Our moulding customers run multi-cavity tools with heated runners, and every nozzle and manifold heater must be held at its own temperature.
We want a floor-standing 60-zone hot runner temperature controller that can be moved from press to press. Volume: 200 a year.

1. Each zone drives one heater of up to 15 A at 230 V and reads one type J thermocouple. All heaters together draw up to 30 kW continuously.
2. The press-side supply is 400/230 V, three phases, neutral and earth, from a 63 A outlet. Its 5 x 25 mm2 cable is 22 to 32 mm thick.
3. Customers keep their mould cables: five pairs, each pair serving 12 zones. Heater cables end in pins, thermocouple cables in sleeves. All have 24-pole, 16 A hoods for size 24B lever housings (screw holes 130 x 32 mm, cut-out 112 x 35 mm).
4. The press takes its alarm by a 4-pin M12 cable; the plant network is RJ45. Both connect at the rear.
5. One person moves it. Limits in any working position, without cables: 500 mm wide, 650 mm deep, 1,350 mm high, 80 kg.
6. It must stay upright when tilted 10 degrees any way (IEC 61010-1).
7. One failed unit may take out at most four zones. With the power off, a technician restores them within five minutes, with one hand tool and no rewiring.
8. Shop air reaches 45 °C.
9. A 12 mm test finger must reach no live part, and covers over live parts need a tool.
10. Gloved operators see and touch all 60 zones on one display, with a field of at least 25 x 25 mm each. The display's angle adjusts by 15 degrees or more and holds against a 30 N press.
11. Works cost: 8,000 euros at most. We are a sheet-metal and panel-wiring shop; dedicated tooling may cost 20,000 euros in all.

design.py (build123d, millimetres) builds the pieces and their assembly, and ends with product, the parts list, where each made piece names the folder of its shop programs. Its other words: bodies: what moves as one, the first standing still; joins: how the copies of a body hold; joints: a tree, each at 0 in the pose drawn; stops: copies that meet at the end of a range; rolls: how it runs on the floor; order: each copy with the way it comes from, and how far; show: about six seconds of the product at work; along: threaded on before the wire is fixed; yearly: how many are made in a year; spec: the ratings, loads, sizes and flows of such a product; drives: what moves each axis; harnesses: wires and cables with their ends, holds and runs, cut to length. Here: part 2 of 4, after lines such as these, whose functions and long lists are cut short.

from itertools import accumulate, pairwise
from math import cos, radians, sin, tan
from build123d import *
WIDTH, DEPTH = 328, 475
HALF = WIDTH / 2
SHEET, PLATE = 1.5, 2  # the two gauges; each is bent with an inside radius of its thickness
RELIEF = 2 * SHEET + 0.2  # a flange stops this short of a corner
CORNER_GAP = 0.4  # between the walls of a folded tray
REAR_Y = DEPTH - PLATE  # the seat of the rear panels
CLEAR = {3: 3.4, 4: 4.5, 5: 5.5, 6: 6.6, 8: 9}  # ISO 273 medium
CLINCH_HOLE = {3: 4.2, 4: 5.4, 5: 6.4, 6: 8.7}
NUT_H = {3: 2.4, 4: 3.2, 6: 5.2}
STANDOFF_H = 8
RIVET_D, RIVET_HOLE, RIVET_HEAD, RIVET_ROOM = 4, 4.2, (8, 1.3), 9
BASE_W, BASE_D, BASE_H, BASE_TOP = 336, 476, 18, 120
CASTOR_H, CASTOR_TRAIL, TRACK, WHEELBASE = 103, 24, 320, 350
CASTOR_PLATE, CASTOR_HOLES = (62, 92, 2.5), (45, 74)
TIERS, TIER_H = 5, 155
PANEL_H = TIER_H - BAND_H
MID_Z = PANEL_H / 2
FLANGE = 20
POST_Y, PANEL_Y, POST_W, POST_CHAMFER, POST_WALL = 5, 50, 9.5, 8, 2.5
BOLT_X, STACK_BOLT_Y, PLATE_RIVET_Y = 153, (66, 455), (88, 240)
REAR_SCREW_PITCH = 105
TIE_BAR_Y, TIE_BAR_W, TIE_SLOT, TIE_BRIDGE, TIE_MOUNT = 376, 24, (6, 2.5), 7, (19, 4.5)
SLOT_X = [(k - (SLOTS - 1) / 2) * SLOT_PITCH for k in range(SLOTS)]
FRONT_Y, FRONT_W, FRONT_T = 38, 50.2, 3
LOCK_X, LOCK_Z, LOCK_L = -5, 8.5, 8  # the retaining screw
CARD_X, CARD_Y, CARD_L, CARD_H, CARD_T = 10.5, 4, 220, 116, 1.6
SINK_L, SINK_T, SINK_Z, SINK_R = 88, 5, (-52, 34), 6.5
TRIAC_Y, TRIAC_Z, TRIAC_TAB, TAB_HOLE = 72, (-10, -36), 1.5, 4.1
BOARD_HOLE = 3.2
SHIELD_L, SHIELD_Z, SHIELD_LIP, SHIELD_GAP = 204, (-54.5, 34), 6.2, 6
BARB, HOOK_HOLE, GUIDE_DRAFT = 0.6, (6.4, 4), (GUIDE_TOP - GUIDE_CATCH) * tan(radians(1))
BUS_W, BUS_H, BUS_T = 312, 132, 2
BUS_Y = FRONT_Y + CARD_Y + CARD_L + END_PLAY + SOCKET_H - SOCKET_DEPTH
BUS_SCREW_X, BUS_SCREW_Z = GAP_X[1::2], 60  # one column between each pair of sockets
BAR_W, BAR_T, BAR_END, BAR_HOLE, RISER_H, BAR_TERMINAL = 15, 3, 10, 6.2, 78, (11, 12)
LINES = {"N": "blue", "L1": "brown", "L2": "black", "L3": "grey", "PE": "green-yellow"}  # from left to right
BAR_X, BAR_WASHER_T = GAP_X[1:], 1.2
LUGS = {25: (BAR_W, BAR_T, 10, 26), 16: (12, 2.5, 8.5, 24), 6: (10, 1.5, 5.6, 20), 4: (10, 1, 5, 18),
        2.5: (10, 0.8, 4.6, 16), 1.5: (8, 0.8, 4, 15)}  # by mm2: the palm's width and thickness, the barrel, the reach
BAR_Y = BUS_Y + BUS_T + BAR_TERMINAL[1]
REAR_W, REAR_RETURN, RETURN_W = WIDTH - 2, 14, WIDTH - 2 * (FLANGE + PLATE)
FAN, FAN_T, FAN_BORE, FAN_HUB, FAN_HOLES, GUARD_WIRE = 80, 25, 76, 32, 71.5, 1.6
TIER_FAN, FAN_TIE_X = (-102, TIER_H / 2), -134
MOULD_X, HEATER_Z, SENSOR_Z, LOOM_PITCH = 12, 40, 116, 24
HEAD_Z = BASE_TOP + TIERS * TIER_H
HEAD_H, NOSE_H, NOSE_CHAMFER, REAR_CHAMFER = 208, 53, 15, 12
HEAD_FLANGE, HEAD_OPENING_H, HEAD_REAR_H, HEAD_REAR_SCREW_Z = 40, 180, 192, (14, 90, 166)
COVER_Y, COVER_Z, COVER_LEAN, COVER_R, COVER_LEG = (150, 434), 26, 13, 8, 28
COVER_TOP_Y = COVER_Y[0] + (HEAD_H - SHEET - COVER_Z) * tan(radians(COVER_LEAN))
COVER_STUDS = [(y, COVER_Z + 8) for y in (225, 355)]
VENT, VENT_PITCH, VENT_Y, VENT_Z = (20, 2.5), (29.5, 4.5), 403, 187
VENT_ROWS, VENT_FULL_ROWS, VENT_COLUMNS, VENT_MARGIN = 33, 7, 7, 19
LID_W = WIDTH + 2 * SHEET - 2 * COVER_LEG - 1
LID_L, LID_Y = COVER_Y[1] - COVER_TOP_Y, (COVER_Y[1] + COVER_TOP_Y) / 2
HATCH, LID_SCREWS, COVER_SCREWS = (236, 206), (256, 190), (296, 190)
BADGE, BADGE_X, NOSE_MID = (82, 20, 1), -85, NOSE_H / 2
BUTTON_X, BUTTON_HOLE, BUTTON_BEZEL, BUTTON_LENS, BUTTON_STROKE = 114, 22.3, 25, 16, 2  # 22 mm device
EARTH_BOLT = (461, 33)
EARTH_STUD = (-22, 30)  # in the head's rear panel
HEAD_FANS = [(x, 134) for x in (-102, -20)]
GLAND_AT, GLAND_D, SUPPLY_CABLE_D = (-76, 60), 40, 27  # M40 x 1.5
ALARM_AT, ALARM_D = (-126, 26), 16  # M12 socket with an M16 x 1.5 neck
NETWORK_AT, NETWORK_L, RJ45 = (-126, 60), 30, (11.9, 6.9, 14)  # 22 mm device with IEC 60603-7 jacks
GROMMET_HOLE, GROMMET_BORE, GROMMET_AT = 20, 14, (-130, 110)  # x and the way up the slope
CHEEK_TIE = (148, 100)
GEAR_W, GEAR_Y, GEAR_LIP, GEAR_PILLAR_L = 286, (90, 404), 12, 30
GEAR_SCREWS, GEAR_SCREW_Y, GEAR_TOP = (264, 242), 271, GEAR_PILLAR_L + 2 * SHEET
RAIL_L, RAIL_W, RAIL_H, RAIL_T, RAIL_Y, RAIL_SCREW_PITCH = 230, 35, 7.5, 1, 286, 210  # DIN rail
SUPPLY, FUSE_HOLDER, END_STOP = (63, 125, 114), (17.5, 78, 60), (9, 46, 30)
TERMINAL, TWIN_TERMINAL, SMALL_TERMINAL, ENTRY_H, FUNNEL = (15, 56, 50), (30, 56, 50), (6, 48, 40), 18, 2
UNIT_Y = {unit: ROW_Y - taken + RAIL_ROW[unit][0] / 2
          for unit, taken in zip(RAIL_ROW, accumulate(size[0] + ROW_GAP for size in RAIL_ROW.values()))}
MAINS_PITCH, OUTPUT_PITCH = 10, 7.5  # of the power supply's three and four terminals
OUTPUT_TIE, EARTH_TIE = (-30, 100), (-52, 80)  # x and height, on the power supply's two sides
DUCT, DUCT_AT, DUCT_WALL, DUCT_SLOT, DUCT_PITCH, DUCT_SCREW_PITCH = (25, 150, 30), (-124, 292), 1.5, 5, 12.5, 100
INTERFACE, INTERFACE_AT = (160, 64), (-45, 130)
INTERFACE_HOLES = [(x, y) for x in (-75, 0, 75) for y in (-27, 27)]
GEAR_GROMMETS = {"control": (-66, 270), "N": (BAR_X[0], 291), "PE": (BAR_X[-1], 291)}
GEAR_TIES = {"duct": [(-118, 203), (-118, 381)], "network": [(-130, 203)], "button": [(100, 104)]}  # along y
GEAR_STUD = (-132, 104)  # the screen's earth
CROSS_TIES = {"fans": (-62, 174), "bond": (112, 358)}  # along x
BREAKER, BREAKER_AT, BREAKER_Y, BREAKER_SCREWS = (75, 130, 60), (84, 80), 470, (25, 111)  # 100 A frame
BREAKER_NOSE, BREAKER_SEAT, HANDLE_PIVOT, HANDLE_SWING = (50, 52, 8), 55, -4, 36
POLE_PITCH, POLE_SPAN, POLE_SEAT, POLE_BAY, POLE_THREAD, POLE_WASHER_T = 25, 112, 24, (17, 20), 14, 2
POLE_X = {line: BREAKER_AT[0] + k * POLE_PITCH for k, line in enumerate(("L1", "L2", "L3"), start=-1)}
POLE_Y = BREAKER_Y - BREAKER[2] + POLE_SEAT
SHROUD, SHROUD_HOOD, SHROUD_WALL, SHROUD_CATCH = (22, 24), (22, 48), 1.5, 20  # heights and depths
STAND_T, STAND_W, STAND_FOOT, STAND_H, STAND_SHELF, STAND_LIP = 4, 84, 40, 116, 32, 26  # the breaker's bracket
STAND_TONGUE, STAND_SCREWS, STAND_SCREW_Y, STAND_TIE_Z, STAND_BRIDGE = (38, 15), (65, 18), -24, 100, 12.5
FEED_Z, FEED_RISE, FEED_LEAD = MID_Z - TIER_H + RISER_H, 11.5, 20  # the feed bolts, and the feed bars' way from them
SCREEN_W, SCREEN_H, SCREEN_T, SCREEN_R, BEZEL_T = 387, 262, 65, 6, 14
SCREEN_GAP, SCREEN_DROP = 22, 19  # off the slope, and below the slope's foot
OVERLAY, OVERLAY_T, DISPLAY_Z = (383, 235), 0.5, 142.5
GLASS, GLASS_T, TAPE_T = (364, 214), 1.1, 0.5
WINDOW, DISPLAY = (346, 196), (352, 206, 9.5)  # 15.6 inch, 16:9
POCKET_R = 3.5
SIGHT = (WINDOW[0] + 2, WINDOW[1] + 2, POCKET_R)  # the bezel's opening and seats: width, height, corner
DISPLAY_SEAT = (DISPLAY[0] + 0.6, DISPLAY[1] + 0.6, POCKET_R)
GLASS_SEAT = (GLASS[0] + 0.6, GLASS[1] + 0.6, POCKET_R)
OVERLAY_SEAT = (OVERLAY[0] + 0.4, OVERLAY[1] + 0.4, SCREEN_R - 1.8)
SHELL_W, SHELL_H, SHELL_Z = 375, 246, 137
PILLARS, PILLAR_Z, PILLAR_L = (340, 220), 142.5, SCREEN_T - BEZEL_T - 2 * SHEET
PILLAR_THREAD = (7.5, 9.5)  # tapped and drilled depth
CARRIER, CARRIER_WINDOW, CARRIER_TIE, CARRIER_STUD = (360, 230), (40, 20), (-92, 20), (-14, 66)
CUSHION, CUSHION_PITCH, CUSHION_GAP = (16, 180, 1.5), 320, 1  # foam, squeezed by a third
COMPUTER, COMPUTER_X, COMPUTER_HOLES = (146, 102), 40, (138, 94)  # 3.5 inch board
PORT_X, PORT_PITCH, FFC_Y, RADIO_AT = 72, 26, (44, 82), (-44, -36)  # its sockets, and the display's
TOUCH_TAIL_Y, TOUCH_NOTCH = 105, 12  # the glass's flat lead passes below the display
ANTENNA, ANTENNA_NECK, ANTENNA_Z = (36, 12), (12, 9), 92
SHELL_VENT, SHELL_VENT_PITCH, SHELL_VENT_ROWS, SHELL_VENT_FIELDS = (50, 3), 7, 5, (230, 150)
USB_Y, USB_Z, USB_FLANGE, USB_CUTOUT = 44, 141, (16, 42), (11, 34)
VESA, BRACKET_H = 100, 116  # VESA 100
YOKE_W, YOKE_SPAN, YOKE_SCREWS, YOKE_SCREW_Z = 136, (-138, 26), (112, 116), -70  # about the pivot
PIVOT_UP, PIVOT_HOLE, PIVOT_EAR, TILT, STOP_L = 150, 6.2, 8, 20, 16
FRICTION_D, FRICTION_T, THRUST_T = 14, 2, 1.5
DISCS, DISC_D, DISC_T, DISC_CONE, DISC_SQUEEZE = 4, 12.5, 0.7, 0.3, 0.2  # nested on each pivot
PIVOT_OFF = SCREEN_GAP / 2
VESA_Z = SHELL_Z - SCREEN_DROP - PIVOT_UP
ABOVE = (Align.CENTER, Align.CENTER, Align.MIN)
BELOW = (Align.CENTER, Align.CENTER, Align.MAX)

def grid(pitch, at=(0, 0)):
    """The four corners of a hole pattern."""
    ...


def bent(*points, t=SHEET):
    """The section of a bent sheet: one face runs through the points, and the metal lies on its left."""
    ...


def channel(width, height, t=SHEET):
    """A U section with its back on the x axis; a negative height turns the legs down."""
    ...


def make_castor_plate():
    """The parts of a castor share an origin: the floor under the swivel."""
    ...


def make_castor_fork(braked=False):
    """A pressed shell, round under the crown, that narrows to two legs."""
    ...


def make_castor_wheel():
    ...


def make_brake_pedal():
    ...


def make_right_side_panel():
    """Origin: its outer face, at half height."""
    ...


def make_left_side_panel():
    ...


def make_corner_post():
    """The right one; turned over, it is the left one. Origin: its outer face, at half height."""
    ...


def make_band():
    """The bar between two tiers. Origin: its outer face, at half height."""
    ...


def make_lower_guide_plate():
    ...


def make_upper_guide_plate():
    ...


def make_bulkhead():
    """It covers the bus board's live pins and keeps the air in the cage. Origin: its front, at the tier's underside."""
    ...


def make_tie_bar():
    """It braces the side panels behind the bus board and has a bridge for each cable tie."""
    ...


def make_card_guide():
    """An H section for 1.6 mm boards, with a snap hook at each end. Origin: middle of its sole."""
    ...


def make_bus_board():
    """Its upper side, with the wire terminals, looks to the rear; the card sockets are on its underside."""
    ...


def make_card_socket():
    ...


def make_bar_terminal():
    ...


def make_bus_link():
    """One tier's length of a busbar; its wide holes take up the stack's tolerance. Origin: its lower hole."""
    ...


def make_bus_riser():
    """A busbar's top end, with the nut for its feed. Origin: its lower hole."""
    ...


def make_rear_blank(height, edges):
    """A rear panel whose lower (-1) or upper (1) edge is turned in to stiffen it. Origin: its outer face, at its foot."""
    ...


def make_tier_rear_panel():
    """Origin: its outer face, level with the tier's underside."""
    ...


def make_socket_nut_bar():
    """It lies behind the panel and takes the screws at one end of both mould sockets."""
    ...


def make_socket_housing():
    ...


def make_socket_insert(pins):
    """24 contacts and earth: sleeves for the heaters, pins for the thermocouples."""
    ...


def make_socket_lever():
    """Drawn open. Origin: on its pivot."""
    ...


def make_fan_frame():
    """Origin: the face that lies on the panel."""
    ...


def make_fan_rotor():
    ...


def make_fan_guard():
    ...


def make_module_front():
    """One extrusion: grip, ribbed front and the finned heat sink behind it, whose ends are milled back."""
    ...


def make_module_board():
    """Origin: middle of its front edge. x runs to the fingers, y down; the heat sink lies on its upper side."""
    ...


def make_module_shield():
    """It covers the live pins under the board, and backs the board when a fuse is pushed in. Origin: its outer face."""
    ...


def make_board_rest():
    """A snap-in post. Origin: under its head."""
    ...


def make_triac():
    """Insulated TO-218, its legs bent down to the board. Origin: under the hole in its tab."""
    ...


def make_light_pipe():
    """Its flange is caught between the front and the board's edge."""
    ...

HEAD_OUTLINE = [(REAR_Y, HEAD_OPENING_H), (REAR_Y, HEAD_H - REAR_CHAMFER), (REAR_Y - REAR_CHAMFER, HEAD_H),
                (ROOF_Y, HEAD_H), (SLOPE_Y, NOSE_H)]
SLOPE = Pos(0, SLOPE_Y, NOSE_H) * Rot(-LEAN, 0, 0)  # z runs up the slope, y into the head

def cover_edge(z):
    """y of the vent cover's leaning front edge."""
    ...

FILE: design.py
def make_right_cheek():
    """Origin: its outer face, in line with the front of the nose."""
    ear_y, web_y = NOSE_CHAMFER + 3, REAR_Y - RELIEF
    sill, lintel = COVER_Z + 14, VENT_Z + 5
    with BuildPart() as cheek:
        with BuildSketch(Plane.YZ) as web:
            Polygon((ear_y, 0), (PANEL_Y - 2, 0), (PANEL_Y - 2, RELIEF), (web_y, RELIEF), (web_y, HEAD_OPENING_H),
                    *HEAD_OUTLINE, (ear_y, NOSE_H), align=None)
            fillet(web.vertices().filter_by_position(Axis.Y, HEAD_H - REAR_CHAMFER, HEAD_H), 2 * SHEET)
        extrude(amount=-SHEET)
        extrude(bent((-NOSE_CHAMFER, 0), (0, NOSE_CHAMFER), (0, ear_y)), NOSE_H)
        foot = bent((-HEAD_FLANGE, 0), (0, 0), (0, RELIEF))
        extrude(Plane.XZ.offset(-web_y) * foot, web_y - PANEL_Y)
        back = bent((0, web_y), (0, REAR_Y), (-FLANGE, REAR_Y))
        extrude(Plane.XY.offset(RELIEF) * back, HEAD_OPENING_H - 2 - RELIEF)
        with BuildSketch(Plane.YZ) as window:
            Polygon((cover_edge(sill) + 6, sill), (COVER_Y[1] - 10, sill), (COVER_Y[1] - 10, lintel),
                    (cover_edge(lintel) + 6, lintel), align=None)
            fillet(window.vertices(), 3)
            with Locations(*COVER_STUDS):
                Circle(CLEAR[3] / 2)
            with Locations(EARTH_BOLT):
                Circle(CLEAR[6] / 2)
            with Locations((LID_Y, HEAD_H)):
                Rectangle(LID_L + 1, 2 * SHEET)  # room for the cover's bend
        extrude(amount=-SHEET, mode=Mode.SUBTRACT)
        with BuildSketch():
            with Locations(*[(BOLT_X - HALF, y) for y in STACK_BOLT_Y]):
                Circle(CLINCH_HOLE[5] / 2)
            with Locations(*grid(GEAR_SCREWS, (-HALF, GEAR_SCREW_Y))[2:]):
                Circle(CLINCH_HOLE[4] / 2)
            with Locations((-HEAD_FLANGE, DEPTH)):
                RectangleRounded(2 * (HEAD_FLANGE - FLANGE), 2 * (REAR_RETURN + PLATE), 2)  # for the rear panel's edge
        extrude(amount=SHEET, mode=Mode.SUBTRACT)
        with Locations(Plane.XZ.offset(-REAR_Y)), Locations(*[(BOLT_X - HALF, z) for z in HEAD_REAR_SCREW_Z]):
            Cylinder(CLINCH_HOLE[4] / 2, SHEET, align=ABOVE, mode=Mode.SUBTRACT)
    return cheek.part


def make_left_cheek():
    """The right one mirrored, without the hole for the earth bolt."""
    with BuildPart() as cheek:
        mirror(make_right_cheek(), Plane.YZ)
        with Locations(Plane.YZ * Pos(*EARTH_BOLT)):
            Cylinder(CLEAR[6] / 2, SHEET, align=ABOVE)
    return cheek.part


def make_head_wrapper():
    """Soffit, nose, slope and roof in one strip between the cheeks."""
    half, nose = HALF - SHEET, HALF - NOSE_CHAMFER - 1.2
    with BuildPart() as wrapper:
        extrude(Plane.YZ * bent(*HEAD_OUTLINE, (0, NOSE_H), (0, 0), (FRONT_Y + 6, 0)), half, both=True)
        with BuildSketch():
            run = NOSE_CHAMFER + 1.5 - RELIEF
            Polygon((nose, 0), (half, 0), (half, RELIEF + run), (half - run, RELIEF), (nose, RELIEF), align=None)
            mirror(about=Plane.YZ)
        extrude(amount=NOSE_H, dir=(0, 0, 1), mode=Mode.SUBTRACT)
        with Locations(Plane.XZ * Pos(BUTTON_X, NOSE_MID)):
            Cylinder(BUTTON_HOLE / 2, SHEET, align=BELOW, mode=Mode.SUBTRACT)
        with BuildSketch(Plane(SLOPE * Plane.XZ.location)):
            with Locations(*grid(YOKE_SCREWS, (0, PIVOT_UP + YOKE_SCREW_Z))):
                Circle(CLINCH_HOLE[4] / 2)
            with Locations(GROMMET_AT):
                Circle(GROMMET_HOLE / 2)
        extrude(amount=-SHEET, mode=Mode.SUBTRACT)
        with BuildSketch(Plane.XY.offset(HEAD_H)):
            with Locations((0, LID_Y)):
                RectangleRounded(*HATCH, 6)
                with Locations(*grid(LID_SCREWS), *grid(COVER_SCREWS)):
                    Circle(CLINCH_HOLE[3] / 2)
        extrude(amount=-SHEET, mode=Mode.SUBTRACT)
    return wrapper.part


def vent_places():
    """Slots in brick bond: full rows along the top, then one a row down each edge."""
    places = []
    for row in range(VENT_ROWS):
        z = VENT_Z - row * VENT_PITCH[1]
        stagger = VENT_PITCH[0] / 2 * (1 - row % 2)
        if row < VENT_FULL_ROWS:
            places += [(VENT_Y - stagger - k * VENT_PITCH[0], z) for k in range(VENT_COLUMNS)]
        else:
            places += [(VENT_Y - stagger, z), (cover_edge(z) + VENT_MARGIN + stagger, z)]
    return places


def make_right_vent_cover():
    """It shares the cheek's origin."""
    shoulder = HEAD_H - SHEET
    with BuildPart() as cover:
        with BuildSketch(Plane.YZ) as face:
            Polygon((COVER_Y[0], COVER_Z), (COVER_Y[1], COVER_Z), (COVER_Y[1], shoulder), (COVER_TOP_Y, shoulder), align=None)
            fillet(face.vertices().group_by(Axis.Y)[0], COVER_R)
            with Locations(*vent_places()):
                SlotOverall(*VENT, mode=Mode.SUBTRACT)
            with Locations(*COVER_STUDS):
                Circle(3 / 2, mode=Mode.SUBTRACT)
        extrude(amount=SHEET)
        leg = bent((SHEET, shoulder - 1), (SHEET, HEAD_H + SHEET), (SHEET - COVER_LEG, HEAD_H + SHEET))
        extrude(Plane.XZ.offset(-COVER_Y[1]) * leg, LID_L)
        with Locations(*grid(COVER_SCREWS, (-HALF, LID_Y))[2:]):
            Hole(CLEAR[3] / 2)
    return cover.part


def make_left_vent_cover():
    with BuildPart() as cover:
        mirror(make_right_vent_cover(), Plane.YZ)
    return cover.part


def make_service_lid():
    with BuildPart() as lid:
        with BuildSketch():
            RectangleRounded(LID_W, LID_L, 1.5)
            with Locations(*grid(LID_SCREWS)):
                Circle(CLEAR[3] / 2, mode=Mode.SUBTRACT)
        extrude(amount=SHEET)
    return lid.part


def make_badge():
    with BuildPart() as badge:
        with BuildSketch():
            RectangleRounded(*BADGE[:2], 2.5)
        extrude(amount=BADGE[2])
    return badge.part


def make_head_rear_panel():
    """Origin: its outer face, level with the head's underside."""
    screws = [(x, z) for x in (-BOLT_X, BOLT_X) for z in HEAD_REAR_SCREW_Z]
    with BuildPart() as panel:
        add(make_rear_blank(HEAD_REAR_H, (-1,)))
        with BuildSketch(Plane.XZ):
            with Locations(*screws):
                Circle(CLEAR[4] / 2)
            with Locations(*HEAD_FANS):
                Circle(FAN_BORE / 2)
                with Locations(*grid((FAN_HOLES, FAN_HOLES))):
                    Circle(CLEAR[5] / 2)
            with Locations(BREAKER_AT):
                RectangleRounded(BREAKER_NOSE[0] + 2, BREAKER_NOSE[1] + 2, 1)
            with Locations(EARTH_STUD):
                Circle(6 / 2)
            with Locations(NETWORK_AT):
                Circle(BUTTON_HOLE / 2)
            for at, neck in ((GLAND_AT, GLAND_D), (ALARM_AT, ALARM_D)):
                with Locations(at):
                    Circle(neck / 2 + 0.15)
        extrude(amount=PLATE, mode=Mode.SUBTRACT)
    return panel.part


def make_breaker_bracket():
    """It stands on the gear plate; the three phases are tied to its lip. Origin: under the breaker's back."""
    with BuildPart() as bracket:
        section = bent((-STAND_FOOT, 0), (0, 0), (0, STAND_H), (-STAND_SHELF, STAND_H), (-STAND_SHELF, STAND_H - STAND_LIP),
                       t=STAND_T)
        extrude(Plane.YZ * section, STAND_W / 2, both=True)
        # A tongue between its two feet runs on down for the breaker's lower screws.
        Box(STAND_TONGUE[0] + 2 * STAND_T, 2 * STAND_FOOT, 5 * STAND_T, mode=Mode.SUBTRACT)
        with BuildSketch(Plane.XZ):
            RectangleRounded(STAND_TONGUE[0], 2 * STAND_TONGUE[1], 3)
        extrude(amount=STAND_T)
        with Locations(*grid(STAND_SCREWS, (0, STAND_SCREW_Y))):
            Cylinder(4 / 2, STAND_T, align=ABOVE, mode=Mode.SUBTRACT)  # M4
        with Locations(Plane.XZ), Locations(*grid(BREAKER_SCREWS, (0, BREAKER_AT[1] - GEAR_TOP))):
            Cylinder(4 / 2, STAND_T, align=ABOVE, mode=Mode.SUBTRACT)  # M4
        with Locations(Plane.XZ.offset(STAND_SHELF) * Pos(0, STAND_TIE_Z)), GridLocations(STAND_BRIDGE, 0, 2 * len(POLE_X), 1):
            Cylinder(CLEAR[5] / 2, STAND_T, align=BELOW, mode=Mode.SUBTRACT)
    return bracket.part


def make_gear_plate():
    """Its four lips point down. Origin: its upper face, in line with the front of the nose."""
    length = GEAR_Y[1] - GEAR_Y[0]
    middle = Pos(0, sum(GEAR_Y) / 2)
    with BuildPart() as plate:
        extrude(middle * (Plane.XZ * channel(GEAR_W, -GEAR_LIP)), length / 2 - RELIEF, both=True)
        extrude(middle * (Plane.YZ * channel(length, -GEAR_LIP)), GEAR_W / 2 - RELIEF, both=True)
        with BuildSketch():
            stand = (BREAKER_AT[0], BREAKER_Y - BREAKER[2] + STAND_SCREW_Y)
            with Locations(*grid(GEAR_SCREWS, (0, GEAR_SCREW_Y)), *grid(STAND_SCREWS, stand)):
                Circle(CLEAR[4] / 2)
            for place, pitch in (((0, RAIL_Y), RAIL_SCREW_PITCH), (DUCT_AT, DUCT_SCREW_PITCH)):
                with Locations(place), GridLocations(0, pitch, 1, 2):
                    Circle(CLINCH_HOLE[4] / 2)
            with Locations(INTERFACE_AT), Locations(*INTERFACE_HOLES):
                Circle(CLINCH_HOLE[3] / 2)
            with Locations(*GEAR_GROMMETS.values()):
                Circle(GROMMET_HOLE / 2)
            with Locations(GEAR_STUD):
                Circle(4 / 2)
            with Locations(*[place for lane in GEAR_TIES.values() for place in lane]), GridLocations(TIE_BRIDGE, 0, 2, 1):
                SlotOverall(*TIE_SLOT, rotation=90)
            with Locations(*CROSS_TIES.values()), GridLocations(0, TIE_BRIDGE, 1, 2):
                SlotOverall(*TIE_SLOT)
        extrude(amount=-SHEET, mode=Mode.SUBTRACT)
    return plate.part


def make_wiring_duct():
    width, length, height = DUCT
    top = height - DUCT_WALL
    with BuildPart() as duct:
        with BuildSketch(Plane.XZ):
            Rectangle(width, top, align=(Align.CENTER, Align.MIN))
            with Locations((0, DUCT_WALL)):
                Rectangle(width - 2 * DUCT_WALL, top, align=(Align.CENTER, Align.MIN), mode=Mode.SUBTRACT)
            with Locations((0, top - 3)), GridLocations(width, 0, 2, 1):
                Rectangle(2 * BARB, 2, mode=Mode.SUBTRACT)  # the cover catches here
        extrude(amount=length / 2, both=True)
        with BuildSketch(Plane.YZ):
            with Locations((0, top)), GridLocations(DUCT_PITCH, 0, round(length / DUCT_PITCH) - 1, 1):
                SlotOverall(2 * (top - 6), DUCT_SLOT, rotation=90)
        extrude(amount=width, both=True, mode=Mode.SUBTRACT)
        with GridLocations(0, DUCT_SCREW_PITCH, 1, 2):
            Hole(CLEAR[4] / 2)
    return duct.part


def clip_section(width, wall, catch, depth):
    """A U whose barbed legs snap over something of that width. Origin: middle of the inside of its back."""
    inside = width / 2 + 0.05
    with BuildSketch(mode=Mode.PRIVATE) as section:
        Polygon((0, 0), (inside, 0), (inside, -catch - 0.05), (inside - BARB, -catch - 0.05), (inside, -depth),
                (inside + wall, -depth), (inside + wall, wall), (0, wall), align=None)
        mirror(about=Plane.YZ)
    return section.sketch


def make_duct_cover():
    with BuildPart() as cover:
        extrude(Plane.XZ * clip_section(DUCT[0], DUCT_WALL, 2, 4), DUCT[1] / 2, both=True)
    return cover.part


def make_tie_mount():
    """The loom runs along x."""
    side, height = TIE_MOUNT
    with BuildPart() as mount:
        with BuildSketch():
            RectangleRounded(side, side, 2)
        extrude(amount=1.5)
        Box(8, TIE_BRIDGE - TIE_SLOT[1], height, align=ABOVE)
        with Locations((0, 0, 1.5)):
            Box(5, side, 1.8, align=ABOVE, mode=Mode.SUBTRACT)
    return mount.part


def make_interface_board():
    """24 V fuses for screen, fans and tiers, the start relay, the alarm relay and the RS-485 junction."""
    with BuildPart() as board:
        with BuildSketch():
            RectangleRounded(*INTERFACE, 2)
            with Locations(*INTERFACE_HOLES):
                Circle(BOARD_HOLE / 2, mode=Mode.SUBTRACT)
        extrude(amount=CARD_T)
    return board.part


def make_din_rail():
    edge, wall, brim = RAIL_W / 2, 13.5, RAIL_H - RAIL_T
    with BuildPart() as rail:
        hat = bent((-edge, brim), (-wall, brim), (-wall, 0), (wall, 0), (wall, brim), (edge, brim), t=RAIL_T)
        extrude(Plane.YZ * hat, RAIL_L / 2, both=True)
        with GridLocations(RAIL_SCREW_PITCH, 0, 2, 1):
            Hole(CLEAR[4] / 2)
    return rail.part


def rail_unit(size, shoulder=0):
    """The side view of a unit whose foot snaps over a DIN rail. Origin: the top of the rail."""
    _, length, height = size
    with BuildSketch(Plane.YZ, mode=Mode.PRIVATE) as side:
        Rectangle(length, height, align=(Align.CENTER, Align.MIN))
        if shoulder:
            chamfer(side.vertices().group_by(Axis.Y)[-1], shoulder)
        Rectangle(RAIL_W + 5, 4, align=(Align.CENTER, Align.MAX))
        Rectangle(RAIL_W + 0.1, RAIL_T + 0.05, align=(Align.CENTER, Align.MAX), mode=Mode.SUBTRACT)
        Rectangle(RAIL_W - 1.2, 4, align=(Align.CENTER, Align.MAX), mode=Mode.SUBTRACT)
        with Locations((0, -4)):
            Trapezoid(RAIL_W + 1.6, 2.4, 60, align=(Align.CENTER, Align.MIN), mode=Mode.SUBTRACT)
    return side.sketch


def make_power_supply():
    width, length, height = SUPPLY
    with BuildPart() as supply:
        extrude(rail_unit(SUPPLY), width / 2, both=True)
        with Locations((0, 0, height)), GridLocations(0, length - 16, 1, 2):
            Box(40, 12, 9, align=ABOVE)  # mains terminals at one end, 24 V at the other
        for way, pitch, count in ((-1, MAINS_PITCH, 3), (1, OUTPUT_PITCH, 4)):
            with Locations((0, way * (length / 2 - 8), height + 9)), GridLocations(pitch, 0, count, 1):
                Cylinder(2.5, 1.5, align=BELOW, mode=Mode.SUBTRACT)
                Box(4.5, 0.8, 2.5, align=BELOW, mode=Mode.SUBTRACT)  # the clamp screw's slot
        with Locations(Plane.XZ * Pos(0, height / 2)), GridLocations(0, 9, 1, 10):
            with Locations((0, 0, -length / 2), (0, 0, length / 2)):
                Box(width - 16, 4, 2, mode=Mode.SUBTRACT)
    return supply.part


def make_rail_terminal(size, ways=1):
    """All its clamps sit on one bar."""
    width, length, height = size
    pitch = width / ways
    with BuildPart() as terminal:
        extrude(rail_unit(size, 10), width / 2, both=True)
        with Locations((0, 0, height)), GridLocations(pitch, 22, ways, 2):
            Cylinder(pitch / 4, 8, align=BELOW, mode=Mode.SUBTRACT)
        with Locations((0, 0, ENTRY_H)), GridLocations(pitch, length, ways, 2):
            Box(0.8 * pitch, 2 * FUNNEL, pitch, mode=Mode.SUBTRACT)
    return terminal.part


def make_fuse_holder():
    width, length, height = FUSE_HOLDER
    with BuildPart() as holder:
        extrude(rail_unit(FUSE_HOLDER, 16), width / 2, both=True)
        with Locations((0, 0, height)):
            Box(width - 4, 36, 4, align=ABOVE)
        with Locations((0, 0, ENTRY_H)), GridLocations(0, length, 1, 2):
            Box(8, 2 * FUNNEL, 8, mode=Mode.SUBTRACT)
    return holder.part


def make_end_stop():
    with BuildPart() as stop:
        extrude(rail_unit(END_STOP, 8), END_STOP[0] / 2, both=True)
    return stop.part


def make_breaker():
    """Origin: middle of its front shoulder; z points out through the panel."""
    width, height, depth = BREAKER
    with BuildPart() as breaker:
        Box(width, height, depth, align=BELOW)
        Box(*BREAKER_NOSE, align=ABOVE)
        with GridLocations(POLE_PITCH, height - POLE_BAY[1], 3, 2):
            Box(*POLE_BAY, depth - POLE_SEAT, align=BELOW, mode=Mode.SUBTRACT)
        with Locations((0, 0, POLE_SEAT - depth)), GridLocations(POLE_PITCH, POLE_SPAN, 3, 2):
            Cylinder(8 / 2, POLE_THREAD, align=BELOW, mode=Mode.SUBTRACT)  # M8
        with Locations((0, 0, -SHROUD_CATCH)), GridLocations(width, height - SHROUD[0], 2, 2):
            Box(2 * BARB, SHROUD[0] / 2 + 0.2, SHROUD[1] - SHROUD_CATCH, align=BELOW, mode=Mode.SUBTRACT)  # for a shroud's catches
        with Locations((0, 0, BREAKER_SEAT - depth)), GridLocations(*BREAKER_SCREWS, 2, 2):
            Cylinder(4.3, depth, align=ABOVE, mode=Mode.SUBTRACT)
            Hole(CLEAR[4] / 2)
        with Locations((0, 0, HANDLE_PIVOT - 8)):
            Box(12.4, 24, 30, align=ABOVE, mode=Mode.SUBTRACT)
        with Locations(Plane.YZ * Pos(0, HANDLE_PIVOT)):
            Cylinder(1.95, 14)
    return breaker.part


def make_terminal_shroud():
    """Its hood, at -y, covers the lugs that stay live. Origin: on the breaker's shoulder."""
    height, depth = SHROUD
    inside, barrel = BREAKER[0] + 0.1, LUGS[25][2]
    with BuildPart() as shroud:
        with Locations((0, -(height + SHROUD_HOOD[0]) / 2, SHROUD_WALL)):
            Box(inside + 2 * SHROUD_WALL, *SHROUD_HOOD, align=BELOW)
        offset(amount=-SHROUD_WALL, openings=shroud.faces().sort_by(Axis.Y)[-1])
        with BuildSketch(Plane.XZ):
            with Locations((0, -BREAKER[2])), GridLocations(POLE_PITCH, 0, 3, 1):
                SlotCenterToCenter(2 * POLE_SEAT + barrel, barrel + 1, rotation=90)
        extrude(amount=height + SHROUD_HOOD[0], mode=Mode.SUBTRACT)
        with Locations((0, -height / 2, -SHROUD_HOOD[1])), GridLocations(POLE_PITCH, 0, 3, 1):
            Box(BAR_W + 1, 14, barrel, mode=Mode.SUBTRACT)  # the lugs' palms pass here
        extrude(Plane.XZ * clip_section(BREAKER[0], SHROUD_WALL, SHROUD_CATCH, depth), height / 2, both=True)
        with GridLocations(0, height, 1, 2):
            Box(inside, height / 2, depth, align=BELOW, mode=Mode.SUBTRACT)  # the catches are half as long as the legs
    return shroud.part


def make_breaker_handle():
    """Origin: on its pivot."""
    with BuildPart() as handle:
        with BuildSketch(Plane.YZ):
            Circle(7)
            with Locations((0, 13)):
                RectangleRounded(8, 28, 2)
            Circle(2, mode=Mode.SUBTRACT)
            with Locations((0, 22)):
                Circle(3 / 2, mode=Mode.SUBTRACT)  # for a lock-off clip
        extrude(amount=6, both=True)
    return handle.part


def make_button_body():
    with BuildPart() as body:
        Cylinder(BUTTON_BEZEL / 2, 2.5, align=ABOVE)
        chamfer(body.edges().sort_by(Axis.Z)[-1], 1.5)
        Cylinder(22 / 2, 20, align=BELOW)  # M22 x 1
        Cylinder(9, 34, align=BELOW)
        with Locations((0, 0, -3 - BUTTON_STROKE)):
            Cylinder(BUTTON_LENS / 2 + 0.1, 10, align=ABOVE, mode=Mode.SUBTRACT)
    return body.part


def make_button_lens():
    with BuildPart() as lens:
        Cylinder(BUTTON_LENS / 2, 6)
        fillet(lens.edges().sort_by(Axis.Z)[-1], 0.5)
    return lens.part


def make_supply_gland():
    with BuildPart() as gland:
        Cylinder(22, 36, align=ABOVE)
        fillet(gland.edges().sort_by(Axis.Z)[-1], 5)
        for z, height in ((0, 7), (14, 14)):
            with BuildSketch(Plane.XY.offset(z)):
                RegularPolygon(48 / 2, 6, major_radius=False)
            extrude(amount=height)
        Cylinder(GLAND_D / 2, 11, align=BELOW)
        Hole(SUPPLY_CABLE_D / 2)
    return gland.part


def make_alarm_socket():
    with BuildPart() as socket:
        with BuildSketch():
            RegularPolygon(19 / 2, 6, major_radius=False)
        extrude(amount=4)
        Cylinder(12 / 2, 16, align=ABOVE)  # M12 x 1
        Cylinder(ALARM_D / 2, 10, align=BELOW)
        with Locations((0, 0, 6)):
            Cylinder(8.2 / 2, 10, align=ABOVE, mode=Mode.SUBTRACT)
            with PolarLocations(5 / 2, 4, 45):
                Cylinder(1 / 2, 7, align=ABOVE)
            with Locations((4, 0)):
                Box(1.6, 1.4, 9, align=ABOVE)
    return socket.part


def make_alarm_cap():
    with BuildPart() as cap:
        Cylinder(7.5, 11, align=ABOVE)
        chamfer(cap.edges().sort_by(Axis.Z)[-1], 1)
        Cylinder(12 / 2, 9, align=ABOVE, mode=Mode.SUBTRACT)
    return cap.part


def make_network_socket():
    """A coupler with a jack at each end."""
    width, height, depth = RJ45
    with BuildPart() as socket:
        Cylinder(14, 3, align=ABOVE)
        chamfer(socket.edges().sort_by(Axis.Z)[-1], 1)
        Cylinder(22 / 2, NETWORK_L, align=BELOW)  # M22 x 1
        with BuildSketch(Plane.XY.offset(3 - depth), Plane.XY.offset(-NETWORK_L)):
            Rectangle(width, height)
            with Locations((0, height / 2)):
                Rectangle(6.2, 3)
                Rectangle(4.1, 6)  # for the plug's latch
        extrude(amount=depth, mode=Mode.SUBTRACT)
    return socket.part


def make_grommet():
    """Origin: the sheet's outer face."""
    with BuildPart() as grommet:
        with Locations((0, 0, -SHEET / 2)):
            Cylinder(GROMMET_HOLE / 2 + 1.5, SHEET + 4)
            fillet(grommet.edges().filter_by(GeomType.CIRCLE), 1.2)
            Cylinder(GROMMET_HOLE, SHEET, mode=Mode.SUBTRACT)
            Cylinder(GROMMET_HOLE / 2, SHEET)
            Hole(GROMMET_BORE / 2)
    return grommet.part


# ================================================================ Screen
def make_screen_yoke():
    """Origin: on the pivot. The front edges of its cheeks stop the bracket at both ends of the tilt."""
    low, high = YOKE_SPAN
    stop, lower_stop = PLATE - PIVOT_OFF, VESA_Z - BRACKET_H / 2 + STOP_L
    upper_stop = Vector(stop, high - 3).rotate(Axis.Z, -TILT)
    with BuildPart() as yoke:
        extrude(Pos(0, PIVOT_OFF, low) * channel(YOKE_W, PLATE - SCREEN_GAP, PLATE), high - low)
        with BuildSketch(Plane.YZ):
            Polygon((stop, lower_stop), (stop + 1, lower_stop + 2), (stop + 1, 2), (upper_stop.X, upper_stop.Y - 3), upper_stop,
                    (upper_stop.X + 1, high), (stop, high), align=None)
            Circle(PIVOT_HOLE / 2)
        extrude(amount=YOKE_W, both=True, mode=Mode.SUBTRACT)
        with Locations(Plane.XZ), Locations(*grid(YOKE_SCREWS, (0, YOKE_SCREW_Z))):
            Hole(CLEAR[4] / 2)
    return yoke.part


def make_screen_bracket():
    """Origin: on the pivot."""
    low, high = VESA_Z - BRACKET_H / 2, VESA_Z + BRACKET_H / 2
    with BuildPart() as bracket:
        section = channel(YOKE_W + 2 * (FRICTION_T + PLATE), PIVOT_OFF + PIVOT_EAR, PLATE)
        extrude(Pos(0, -PIVOT_OFF, low) * section, BRACKET_H)
        with BuildSketch(Plane.YZ):
            Polygon((PIVOT_EAR, 4), (PIVOT_EAR, high), (1, high), align=None)
            Circle(PIVOT_HOLE / 2)
        extrude(amount=YOKE_W, both=True, mode=Mode.SUBTRACT)
        with Locations(Plane.XZ), Locations(*grid((VESA, VESA), (0, VESA_Z))):
            Hole(CLEAR[4] / 2)
    return bracket.part


def make_screen_bezel():
    with BuildPart() as bezel:
        with BuildSketch(Plane.XZ):
            RectangleRounded(SCREEN_W, SCREEN_H, SCREEN_R, align=(Align.CENTER, Align.MIN))
        extrude(amount=-BEZEL_T)
        middle = Plane.XZ.shift_origin((0, 0, DISPLAY_Z))
        with BuildSketch(middle):
            RectangleRounded(*OVERLAY_SEAT)
        extrude(amount=-OVERLAY_T, mode=Mode.SUBTRACT)
        with BuildSketch(middle):
            RectangleRounded(*GLASS_SEAT)
        extrude(amount=-OVERLAY_T - GLASS_T - TAPE_T, mode=Mode.SUBTRACT)
        with BuildSketch(middle):
            RectangleRounded(*SIGHT)
            with Locations((COMPUTER_X, -GLASS[1] / 2)):
                RectangleRounded(TOUCH_NOTCH, 2 * TOUCH_NOTCH, POCKET_R, align=(Align.CENTER, Align.MIN))
        extrude(amount=-BEZEL_T, mode=Mode.SUBTRACT)
        with BuildSketch(middle.offset(-BEZEL_T)):
            RectangleRounded(*DISPLAY_SEAT)
        extrude(amount=DISPLAY[2] + CUSHION_GAP, mode=Mode.SUBTRACT)
        with Locations(Plane.XZ.offset(-BEZEL_T)), Locations(*grid(PILLARS, (0, PILLAR_Z))):
            Cylinder(4 / 2, PILLAR_THREAD[0], align=ABOVE, mode=Mode.SUBTRACT)  # M4
            Cylinder(3.3 / 2, PILLAR_THREAD[1], align=ABOVE, mode=Mode.SUBTRACT)
    return bezel.part


def make_front_overlay():
    """The foil that seals the joint between glass and bezel."""
    with BuildPart() as overlay:
        with BuildSketch():
            RectangleRounded(*OVERLAY, SCREEN_R - 2)
            Rectangle(*WINDOW, mode=Mode.SUBTRACT)
        extrude(amount=OVERLAY_T)
    return overlay.part


def make_touch_glass():
    with BuildPart() as glass:
        with BuildSketch():
            RectangleRounded(*GLASS, SCREEN_R - 2)
        extrude(amount=GLASS_T)
    return glass.part


def make_glass_tape():
    with BuildPart() as tape:
        with BuildSketch():
            RectangleRounded(*GLASS, SCREEN_R - 2)
            RectangleRounded(*SIGHT, mode=Mode.SUBTRACT)
            with Locations((COMPUTER_X, GLASS[1] / 2)):
                RectangleRounded(TOUCH_NOTCH, GLASS[1] - DISPLAY[1], 1, mode=Mode.SUBTRACT)
        extrude(amount=TAPE_T)
    return tape.part


def make_display():
    with BuildPart() as display:
        with BuildSketch():
            RectangleRounded(*DISPLAY[:2], 3.2)
        extrude(amount=DISPLAY[2])
    return display.part


def make_display_cushion():
    with BuildPart() as cushion:
        with BuildSketch():
            RectangleRounded(*CUSHION[:2], 2)
        extrude(amount=CUSHION[2])
    return cushion.part


def make_display_carrier():
    with BuildPart() as carrier:
        with BuildSketch():
            RectangleRounded(*CARRIER, 3)
            with Locations(*grid(PILLARS)):
                Circle(CLEAR[4] / 2, mode=Mode.SUBTRACT)
            with Locations(*grid(COMPUTER_HOLES, (COMPUTER_X, 0))):
                Circle(CLINCH_HOLE[3] / 2, mode=Mode.SUBTRACT)
            with Locations(CARRIER_STUD):
                Circle(4 / 2, mode=Mode.SUBTRACT)
            with Locations((COMPUTER_X, -FFC_Y[1]), (COMPUTER_X, SIGHT[1] / 2)):
                RectangleRounded(*CARRIER_WINDOW, 5, mode=Mode.SUBTRACT)  # for the display and touch leads
        extrude(amount=SHEET)
    return carrier.part


def make_processor_board():
    with BuildPart() as board:
        with BuildSketch():
            RectangleRounded(*COMPUTER, 2)
            with Locations(*grid(COMPUTER_HOLES)):
                Circle(BOARD_HOLE / 2, mode=Mode.SUBTRACT)
        extrude(amount=CARD_T)
        with Locations((0, 0, CARD_T)):
            Box(62, 50, 5, align=ABOVE)
            with GridLocations(6, 0, 11, 1):
                Box(2, 50, 20, align=ABOVE)  # the processor's heat sink
            with GridLocations(2 * PORT_X - 16, PORT_PITCH, 2, 3):
                Box(16, 16, 13, align=ABOVE)
            with GridLocations(0, 2 * FFC_Y[0], 1, 2):
                Box(28, 5, 5, align=ABOVE)
            with Locations(RADIO_AT):
                Box(16, 12, 3, align=ABOVE)
    return board.part


def make_screen_shell():
    """A folded tray. Origin: middle of its back."""
    depth = SCREEN_T - BEZEL_T
    with BuildPart() as shell:
        extrude(channel(SHELL_W, -depth), SHELL_H / 2 - RELIEF, both=True)
        extrude(Plane.ZY * channel(SHELL_H, -depth), SHELL_W / 2 - RELIEF, both=True)
        # The walls run on past the bends and close the corners.
        with BuildSketch(Plane.XZ.offset(RELIEF)):
            with GridLocations(SHELL_W - SHEET, 0, 2, 1):
                Rectangle(SHEET, SHELL_H)
            with GridLocations(0, SHELL_H - SHEET, 1, 2):
                Rectangle(SHELL_W - 2 * (SHEET + CORNER_GAP), SHEET)
        extrude(amount=depth - RELIEF)
        with BuildSketch(Plane.XZ):
            with Locations(*grid((VESA, VESA))):
                Circle(CLINCH_HOLE[4] / 2)
            with Locations(*grid(PILLARS, (0, PILLAR_Z - SHELL_Z))):
                Circle(CLEAR[4] / 2)
            with Locations((GROMMET_AT[0], GROMMET_AT[1] + SCREEN_DROP - SHELL_Z)):
                Circle(GROMMET_HOLE / 2)
            with Locations((0, ANTENNA_Z)):
                Circle(ANTENNA_NECK[0] / 2 + 0.15)
            with Locations(*grid(SHELL_VENT_FIELDS)), GridLocations(0, SHELL_VENT_PITCH, 1, SHELL_VENT_ROWS):
                SlotOverall(*SHELL_VENT)
        extrude(amount=SHEET, mode=Mode.SUBTRACT)
        with Locations(Plane.YZ.offset(SHELL_W / 2) * Pos(USB_Y - SCREEN_T, USB_Z - SHELL_Z)):
            Box(*USB_CUTOUT, SHEET, align=BELOW, mode=Mode.SUBTRACT)
    return shell.part


def make_antenna():
    with BuildPart() as antenna:
        Cylinder(ANTENNA[0] / 2, ANTENNA[1], align=ABOVE)
        fillet(antenna.edges().sort_by(Axis.Z)[-1], 6)
        Cylinder(ANTENNA_NECK[0] / 2, ANTENNA_NECK[1], align=BELOW)  # M12 x 1
    return antenna.part


def make_usb_socket():
    """Two type A ports in a snap-in frame."""
    with BuildPart() as socket:
        with BuildSketch():
            RectangleRounded(*USB_FLANGE, 4)
        extrude(amount=1.5)
        Box(USB_CUTOUT[0] - 0.2, USB_CUTOUT[1] - 0.2, 20, align=BELOW)
        with BuildSketch(Plane.YZ):
            with Locations((0, -SHEET - 0.05)):
                Trapezoid(USB_CUTOUT[1] + 1, 4, 80, rotation=180, align=(Align.CENTER, Align.MIN))
        extrude(amount=3, both=True)
        with GridLocations(0, 16, 1, 2):
            Box(5.1, 12.5, 18, mode=Mode.SUBTRACT)
    return socket.part


# ================================================================ Standard parts
def make_pan_screw(d, length):
    """Pan head with a cross recess: ISO 7045 in the metric sizes."""
    head_d, head_h = {3: (5.6, 2.4), 4: (8, 3.1), 4.8: (9.1, 4)}[d]
    with BuildPart() as screw:
        Cylinder(head_d / 2, head_h, align=ABOVE)
        chamfer(screw.edges().sort_by(Axis.Z)[-1], head_h / 2)
        Cylinder(d / 2, length, align=BELOW)
        with Locations((0, 0, head_h)), PolarLocations(0, 2, angular_range=180):
            Box(0.9 * d, 0.2 * d, head_h / 2, align=BELOW, mode=Mode.SUBTRACT)
    return screw.part


def make_tapping_screw(d, length):
    with BuildPart() as screw:
        add(make_pan_screw(d, length - 0.8 * d))
        with Locations((0, 0, -length)):
            Cone(0.1 * d, d / 2, 0.8 * d, align=ABOVE)
    return screw.part


def make_blind_rivet(grip):
    """ISO 15979, as set. Origin: under its head."""
    head_d, head_h = RIVET_HEAD
    with BuildPart() as rivet:
        Cone(RIVET_D / 2, head_d / 2, head_h, align=BELOW)
        Cylinder(RIVET_D / 2, grip, align=ABOVE)
        with Locations((0, 0, grip)):
            Cone(0.7 * RIVET_D, RIVET_D / 2, 3, align=ABOVE)
            Cylinder(1.1, grip + head_h, align=BELOW, mode=Mode.SUBTRACT)
    return rivet.part


def make_cap_screw(d, length):
    """ISO 4762."""
    head_d, key = {5: (8.5, 4), 6: (10, 5), 8: (13, 6)}[d]
    with BuildPart() as screw:
        Cylinder(head_d / 2, d, align=ABOVE)
        Cylinder(d / 2, length, align=BELOW)
        with BuildSketch(Plane.XY.offset(d)):
            RegularPolygon(key / 2, 6, major_radius=False)
        extrude(amount=-0.55 * d, mode=Mode.SUBTRACT)
    return screw.part


def make_hex_bolt(length):
    """ISO 4017 M6."""
    with BuildPart() as bolt:
        with BuildSketch():
            RegularPolygon(10 / 2, 6, major_radius=False)
        extrude(amount=4)
        Cylinder(6 / 2, length, align=BELOW)
    return bolt.part


def make_nut(d, flats, height, collar=0):
    with BuildPart() as nut:
        with BuildSketch():
            RegularPolygon(flats / 2, 6, major_radius=False)
        extrude(amount=height)
        if collar:
            Cylinder(0.45 * flats, height + collar, align=ABOVE)
        Hole(d / 2)
    return nut.part


def make_ring(bore, outside, height):
    """Washers, spacers and standoffs."""
    with BuildPart() as ring:
        Cylinder(outside / 2, height, align=ABOVE)
        Hole(bore / 2)
    return ring.part


def make_disc_spring():
    """DIN 2093 A 12.5, at its free height. Origin: the plane that its rim bears on."""
    bore, rim, land = PIVOT_HOLE / 2, DISC_D / 2, 0.5
    underside = [(bore, DISC_CONE), (bore + land, DISC_CONE), (rim - land, 0), (rim, 0)]
    with BuildPart() as disc:
        with BuildSketch(Plane.XZ):
            Polygon(*underside, *[(r, z + DISC_T) for r, z in reversed(underside)], align=None)
        revolve()
    return disc.part


def make_clinch_nut(d):
    outside, height = {3: (6.3, 1.5), 4: (7.9, 2), 5: (8.7, 2), 6: (11, 4)}[d]
    with BuildPart() as nut:
        Cylinder(outside / 2, height, align=ABOVE)
        Cylinder(CLINCH_HOLE[d] / 2, 0.9, align=BELOW)
        Hole(d / 2)
    return nut.part


def make_cable_lug(mm2, stud):
    """A tube lug for crimping. Origin: under the hole in its palm; the wire leaves along -y."""
    width, palm, barrel, reach = LUGS[mm2]
    neck = stud + 2
    with BuildPart() as lug:
        with BuildSketch():
            with Locations((0, -neck / 2)):
                SlotCenterToCenter(neck, width, rotation=90)
            Circle(CLEAR[stud] / 2, mode=Mode.SUBTRACT)
        extrude(amount=palm)
        with Locations(Plane.XZ.offset(reach) * Pos(0, barrel / 2 + 0.1)):
            Cylinder(barrel / 2, reach - neck, align=BELOW)
            Cylinder((barrel - palm) / 2, reach - neck - 6, align=BELOW, mode=Mode.SUBTRACT)
    return lug.part


def make_stud(d, length):
    with BuildPart() as stud:
        Cylinder(d / 2, length, align=ABOVE)
    return stud.part


def make_pillar(length):
    """M4, male below and female above."""
    with BuildPart() as pillar:
        with BuildSketch():
            RegularPolygon(7 / 2, 6, major_radius=False)
        extrude(amount=length)
        Cylinder(4 / 2, PILLAR_THREAD[0], align=BELOW)
        with Locations((0, 0, length)):
            Cylinder(4 / 2, 10, align=BELOW, mode=Mode.SUBTRACT)
    return pillar.part


# ================================================================ Places
# Each of these turns a piece's z axis that way.
FRONT, BACK, LEFT, RIGHT, DOWN = Rot(90, 0, 0), Rot(-90, 0, 0), Rot(0, -90, 0), Rot(0, 90, 0), Rot(0, 180, 0)
SIDES = (-1, 1)

BEARER_Y = [(BASE_D + way * WHEELBASE) / 2 for way in SIDES]
CASTORS = [Pos(side * TRACK / 2, y) for y in BEARER_Y for side in SIDES]  # the front pair first
CASTOR_BOLTS = [castor * Pos(*hole, CASTOR_H) for castor in CASTORS for hole in grid(CASTOR_HOLES)]

LEVELS = [Pos(0, 0, BASE_TOP + k * TIER_H) for k in range(TIERS)]
HEAD = Pos(0, 0, HEAD_Z)
HANDS = [Pos(-HALF, 0) * DOWN, Pos(HALF, 0)]
POSTS = [level * Pos(0, 0, TIER_H / 2) * hand for level in LEVELS for hand in HANDS]
REAR_SCREWS = [level * Pos(x, REAR_Y, z) for level in LEVELS for x, z in grid((2 * BOLT_X, REAR_SCREW_PITCH), (0, MID_Z))]
CORNERS = [Pos(side * BOLT_X, y) for side in SIDES for y in STACK_BOLT_Y]
DECKS = [(Pos(0, 0, 2 * SHEET), Rot()), (Pos(0, 0, PANEL_H - 2 * SHEET), DOWN)]  # inner faces of the guide plates
BUSES = [level * Pos(0, BUS_Y, MID_Z) for level in LEVELS]
BUS_SCREWS = [bus * Pos(x, 0, way * BUS_SCREW_Z) for bus in BUSES for way in SIDES for x in BUS_SCREW_X]
BAR_JOINTS = [bus * Pos(x, BUS_T) * BACK for bus in BUSES for x in BAR_X]
BAR_LINKS = [level * Pos(x, BAR_Y + t % 2 * BAR_T, MID_Z) for t, level in enumerate(LEVELS[:-1]) for x in BAR_X]
BAR_FACES = [(line, level * Pos(x, BAR_Y + (2 if t else 1) * BAR_T, MID_Z) * BACK)
             for t, level in enumerate(LEVELS) for line, x in zip(LINES, BAR_X)]  # two bars lap, but for the lowest tier
SOCKET_LUGS = [face * Rot(0, 0, 180) for line, face in BAR_FACES if line == "PE"]
BAR_SEATS = [face * Pos(0, 0, LUGS[4][1] * (line == "PE")) for line, face in BAR_FACES]
FEEDS = {line: HEAD * Pos(x, BAR_Y + BAR_T, FEED_Z) for line, x in zip(LINES, BAR_X)}
CONTROL_LUG = FEEDS["L1"] * Pos(0, BAR_T) * BACK * Rot(0, 0, -90)
FEED_SEATS = [place * Pos(0, BAR_T + LUGS[2.5][1] * (line == "L1")) * BACK for line, place in FEEDS.items()]
MODULES = [level * Pos(x, FRONT_Y, MID_Z) for level in LEVELS for x in SLOT_X]
LOCKS = [module * Pos(LOCK_X, 0, LOCK_Z - MID_Z) for module in MODULES]
SHIELDS = [module * Pos(CARD_X + CARD_T + SHIELD_GAP + SHEET, 0) for module in MODULES]
ON_CARD = Plane(origin=(0, 0, 0), x_dir=(0, 1, 0), z_dir=(-1, 0, 0)).location
TRIACS = [module * Pos(CARD_X - SINK_T, TRIAC_Y, z) * ON_CARD for module in MODULES for z in TRIAC_Z]
FANS = [level * Pos(TIER_FAN[0], DEPTH, TIER_FAN[1]) for level in LEVELS] + [HEAD * Pos(x, DEPTH, z) for x, z in HEAD_FANS]

MOULD_SOCKETS = [level * Pos(MOULD_X, DEPTH, z) * BACK for level in LEVELS for z in (HEATER_Z, SENSOR_Z)]

HEAD_REAR_SCREWS = [HEAD * Pos(side * BOLT_X, REAR_Y, z) for side in SIDES for z in HEAD_REAR_SCREW_Z]
STUDS = [HEAD * Pos(side * HALF, y, z) * way for side, way in zip(SIDES, (RIGHT, LEFT)) for y, z in COVER_STUDS]
ROOF = HEAD * Pos(0, LID_Y, HEAD_H)
BUTTON = HEAD * Pos(BUTTON_X, 0, NOSE_MID) * FRONT
EARTH = HEAD * Pos(HALF, *EARTH_BOLT)
PANEL_EARTH = HEAD * Pos(EARTH_STUD[0], DEPTH, EARTH_STUD[1]) * FRONT
EARTH_SEATS = {16: EARTH * Pos(-SHEET, 0) * LEFT, 6: PANEL_EARTH * Pos(0, 0, PLATE) * Rot(0, 0, 180)}  # by the wire's mm2
EARTH_LUGS = {mm2: seat * Pos(0, 0, NUT_H[6]) for mm2, seat in EARTH_SEATS.items()}  # each lies alone between two nuts
GEAR = HEAD * Pos(0, 0, GEAR_TOP)
GEAR_FEET = [HEAD * Pos(*hole) for hole in grid(GEAR_SCREWS, (0, GEAR_SCREW_Y))]
RAIL_SCREWS = [GEAR * Pos(0, RAIL_Y + way * RAIL_SCREW_PITCH / 2) for way in SIDES]
ON_RAIL = {unit: GEAR * Pos(0, y, RAIL_H) * Rot(0, 0, 90) for unit, y in UNIT_Y.items()}
DUCT_SCREWS = [GEAR * Pos(*DUCT_AT) * Pos(0, way * DUCT_SCREW_PITCH / 2) for way in SIDES]
INTERFACE_POSTS = [GEAR * Pos(*INTERFACE_AT, -SHEET) * Pos(*hole) for hole in INTERFACE_HOLES]
INTERFACE_PLACE = GEAR * Pos(*INTERFACE_AT, STANDOFF_H - SHEET)
STAND = GEAR * Pos(BREAKER_AT[0], BREAKER_Y - BREAKER[2])
MAIN_SWITCH = HEAD * Pos(BREAKER_AT[0], BREAKER_Y, BREAKER_AT[1])
POLES = [HEAD * Pos(x, POLE_Y, BREAKER_AT[1] - way * POLE_SPAN / 2) * BACK
         for way in SIDES for x in POLE_X.values()]  # upper ones first
HANDLE = MAIN_SWITCH * Pos(0, HANDLE_PIVOT)
GLAND, ALARM, NETWORK = (HEAD * Pos(x, DEPTH, z) for x, z in (GLAND_AT, ALARM_AT, NETWORK_AT))

PIVOT = HEAD * SLOPE * Pos(0, -PIVOT_OFF, PIVOT_UP)
PIVOTS = [PIVOT * way * Pos(0, 0, YOKE_W / 2) for way in (LEFT, RIGHT)]
DISC_SEATS = [pivot * Pos(0, 0, FRICTION_T + PLATE) for pivot in PIVOTS]
YOKE_HOLES = [PIVOT * Pos(x, PIVOT_OFF, z) for x, z in grid(YOKE_SCREWS, (0, YOKE_SCREW_Z))]
VESA_HOLES = [PIVOT * Pos(x, -PIVOT_OFF, z) for x, z in grid((VESA, VESA), (0, VESA_Z))]
GROMMETS = [HEAD * SLOPE * Pos(GROMMET_AT[0], y, GROMMET_AT[1]) * way for y, way in ((0, FRONT), (-SCREEN_GAP, BACK))]
GROMMETS += [GEAR * Pos(*hole) for hole in GEAR_GROMMETS.values()]
SCREEN = HEAD * SLOPE * Pos(0, -SCREEN_GAP - SCREEN_T, -SCREEN_DROP)
CARRIER_PLACE = SCREEN * Pos(0, BEZEL_T, PILLAR_Z) * BACK
COMPUTER_PLACE = CARRIER_PLACE * Pos(COMPUTER_X, 0)
BOND_LUGS = [GEAR * Pos(*GEAR_STUD) * Rot(0, 0, 180), CARRIER_PLACE * Pos(*CARRIER_STUD, SHEET) * Rot(0, 0, -90)]
ANTENNA_PLACE = SCREEN * Pos(0, SCREEN_T, SHELL_Z + ANTENNA_Z) * BACK
TIE_MOUNTS = [HEAD * Pos(SHEET - HALF, *CHEEK_TIE) * RIGHT,
              GEAR * Pos(OUTPUT_TIE[0], UNIT_Y["supply"] - SUPPLY[0] / 2, OUTPUT_TIE[1]) * FRONT,
              GEAR * Pos(EARTH_TIE[0], UNIT_Y["supply"] + SUPPLY[0] / 2, EARTH_TIE[1]) * BACK * Rot(0, 0, 90),
              CARRIER_PLACE * Pos(*CARRIER_TIE, SHEET)]

if __name__ == "__main__":
    castor_plate, wheel, pedal = make_castor_plate(), make_castor_wheel(), make_brake_pedal()
    braked_fork, plain_fork = make_castor_fork(braked=True), make_castor_fork()
    left_panel, right_panel, bulkhead = make_left_side_panel(), make_right_side_panel(), make_bulkhead()
    post, band, guide = make_corner_post(), make_band(), make_card_guide()
    lower_plate, upper_plate, rear_panel = make_lower_guide_plate(), make_upper_guide_plate(), make_tier_rear_panel()
    bus_board, card_socket, bar_terminal = make_bus_board(), make_card_socket(), make_bar_terminal()
    bus_link, bus_riser, tie_bar = make_bus_link(), make_bus_riser(), make_tie_bar()
    nut_bar, housing, lever = make_socket_nut_bar(), make_socket_housing(), make_socket_lever()
    sleeves, pins = make_socket_insert(pins=False), make_socket_insert(pins=True)
    fan_frame, rotor, guard = make_fan_frame(), make_fan_rotor(), make_fan_guard()
    front, card, triac, light_pipe = make_module_front(), make_module_board(), make_triac(), make_light_pipe()
    shield, rest, spacer = make_module_shield(), make_board_rest(), make_ring(BOARD_HOLE, 6, SHIELD_GAP)
    terminal, end_stop, grommet, tie_mount = make_rail_terminal(TERMINAL), make_end_stop(), make_grommet(), make_tie_mount()
    stud, standoff, cushion = make_stud(3, 8), make_ring(3, CLINCH_HOLE[3], STANDOFF_H), make_display_cushion()
    pillar, gear_pillar = make_pillar(PILLAR_L), make_pillar(GEAR_PILLAR_L)
    m3x6, m3x8, m3x16 = (make_pan_screw(3, length) for length in (6, LOCK_L, 16))
    m4x8, m4x12, m4x60 = (make_pan_screw(4, length) for length in (8, 12, 60))
    m5x8, m5x12, m5x16, m6x20 = (make_cap_screw(*size) for size in ((5, 8), (5, 12), (5, 16), (6, 20)))
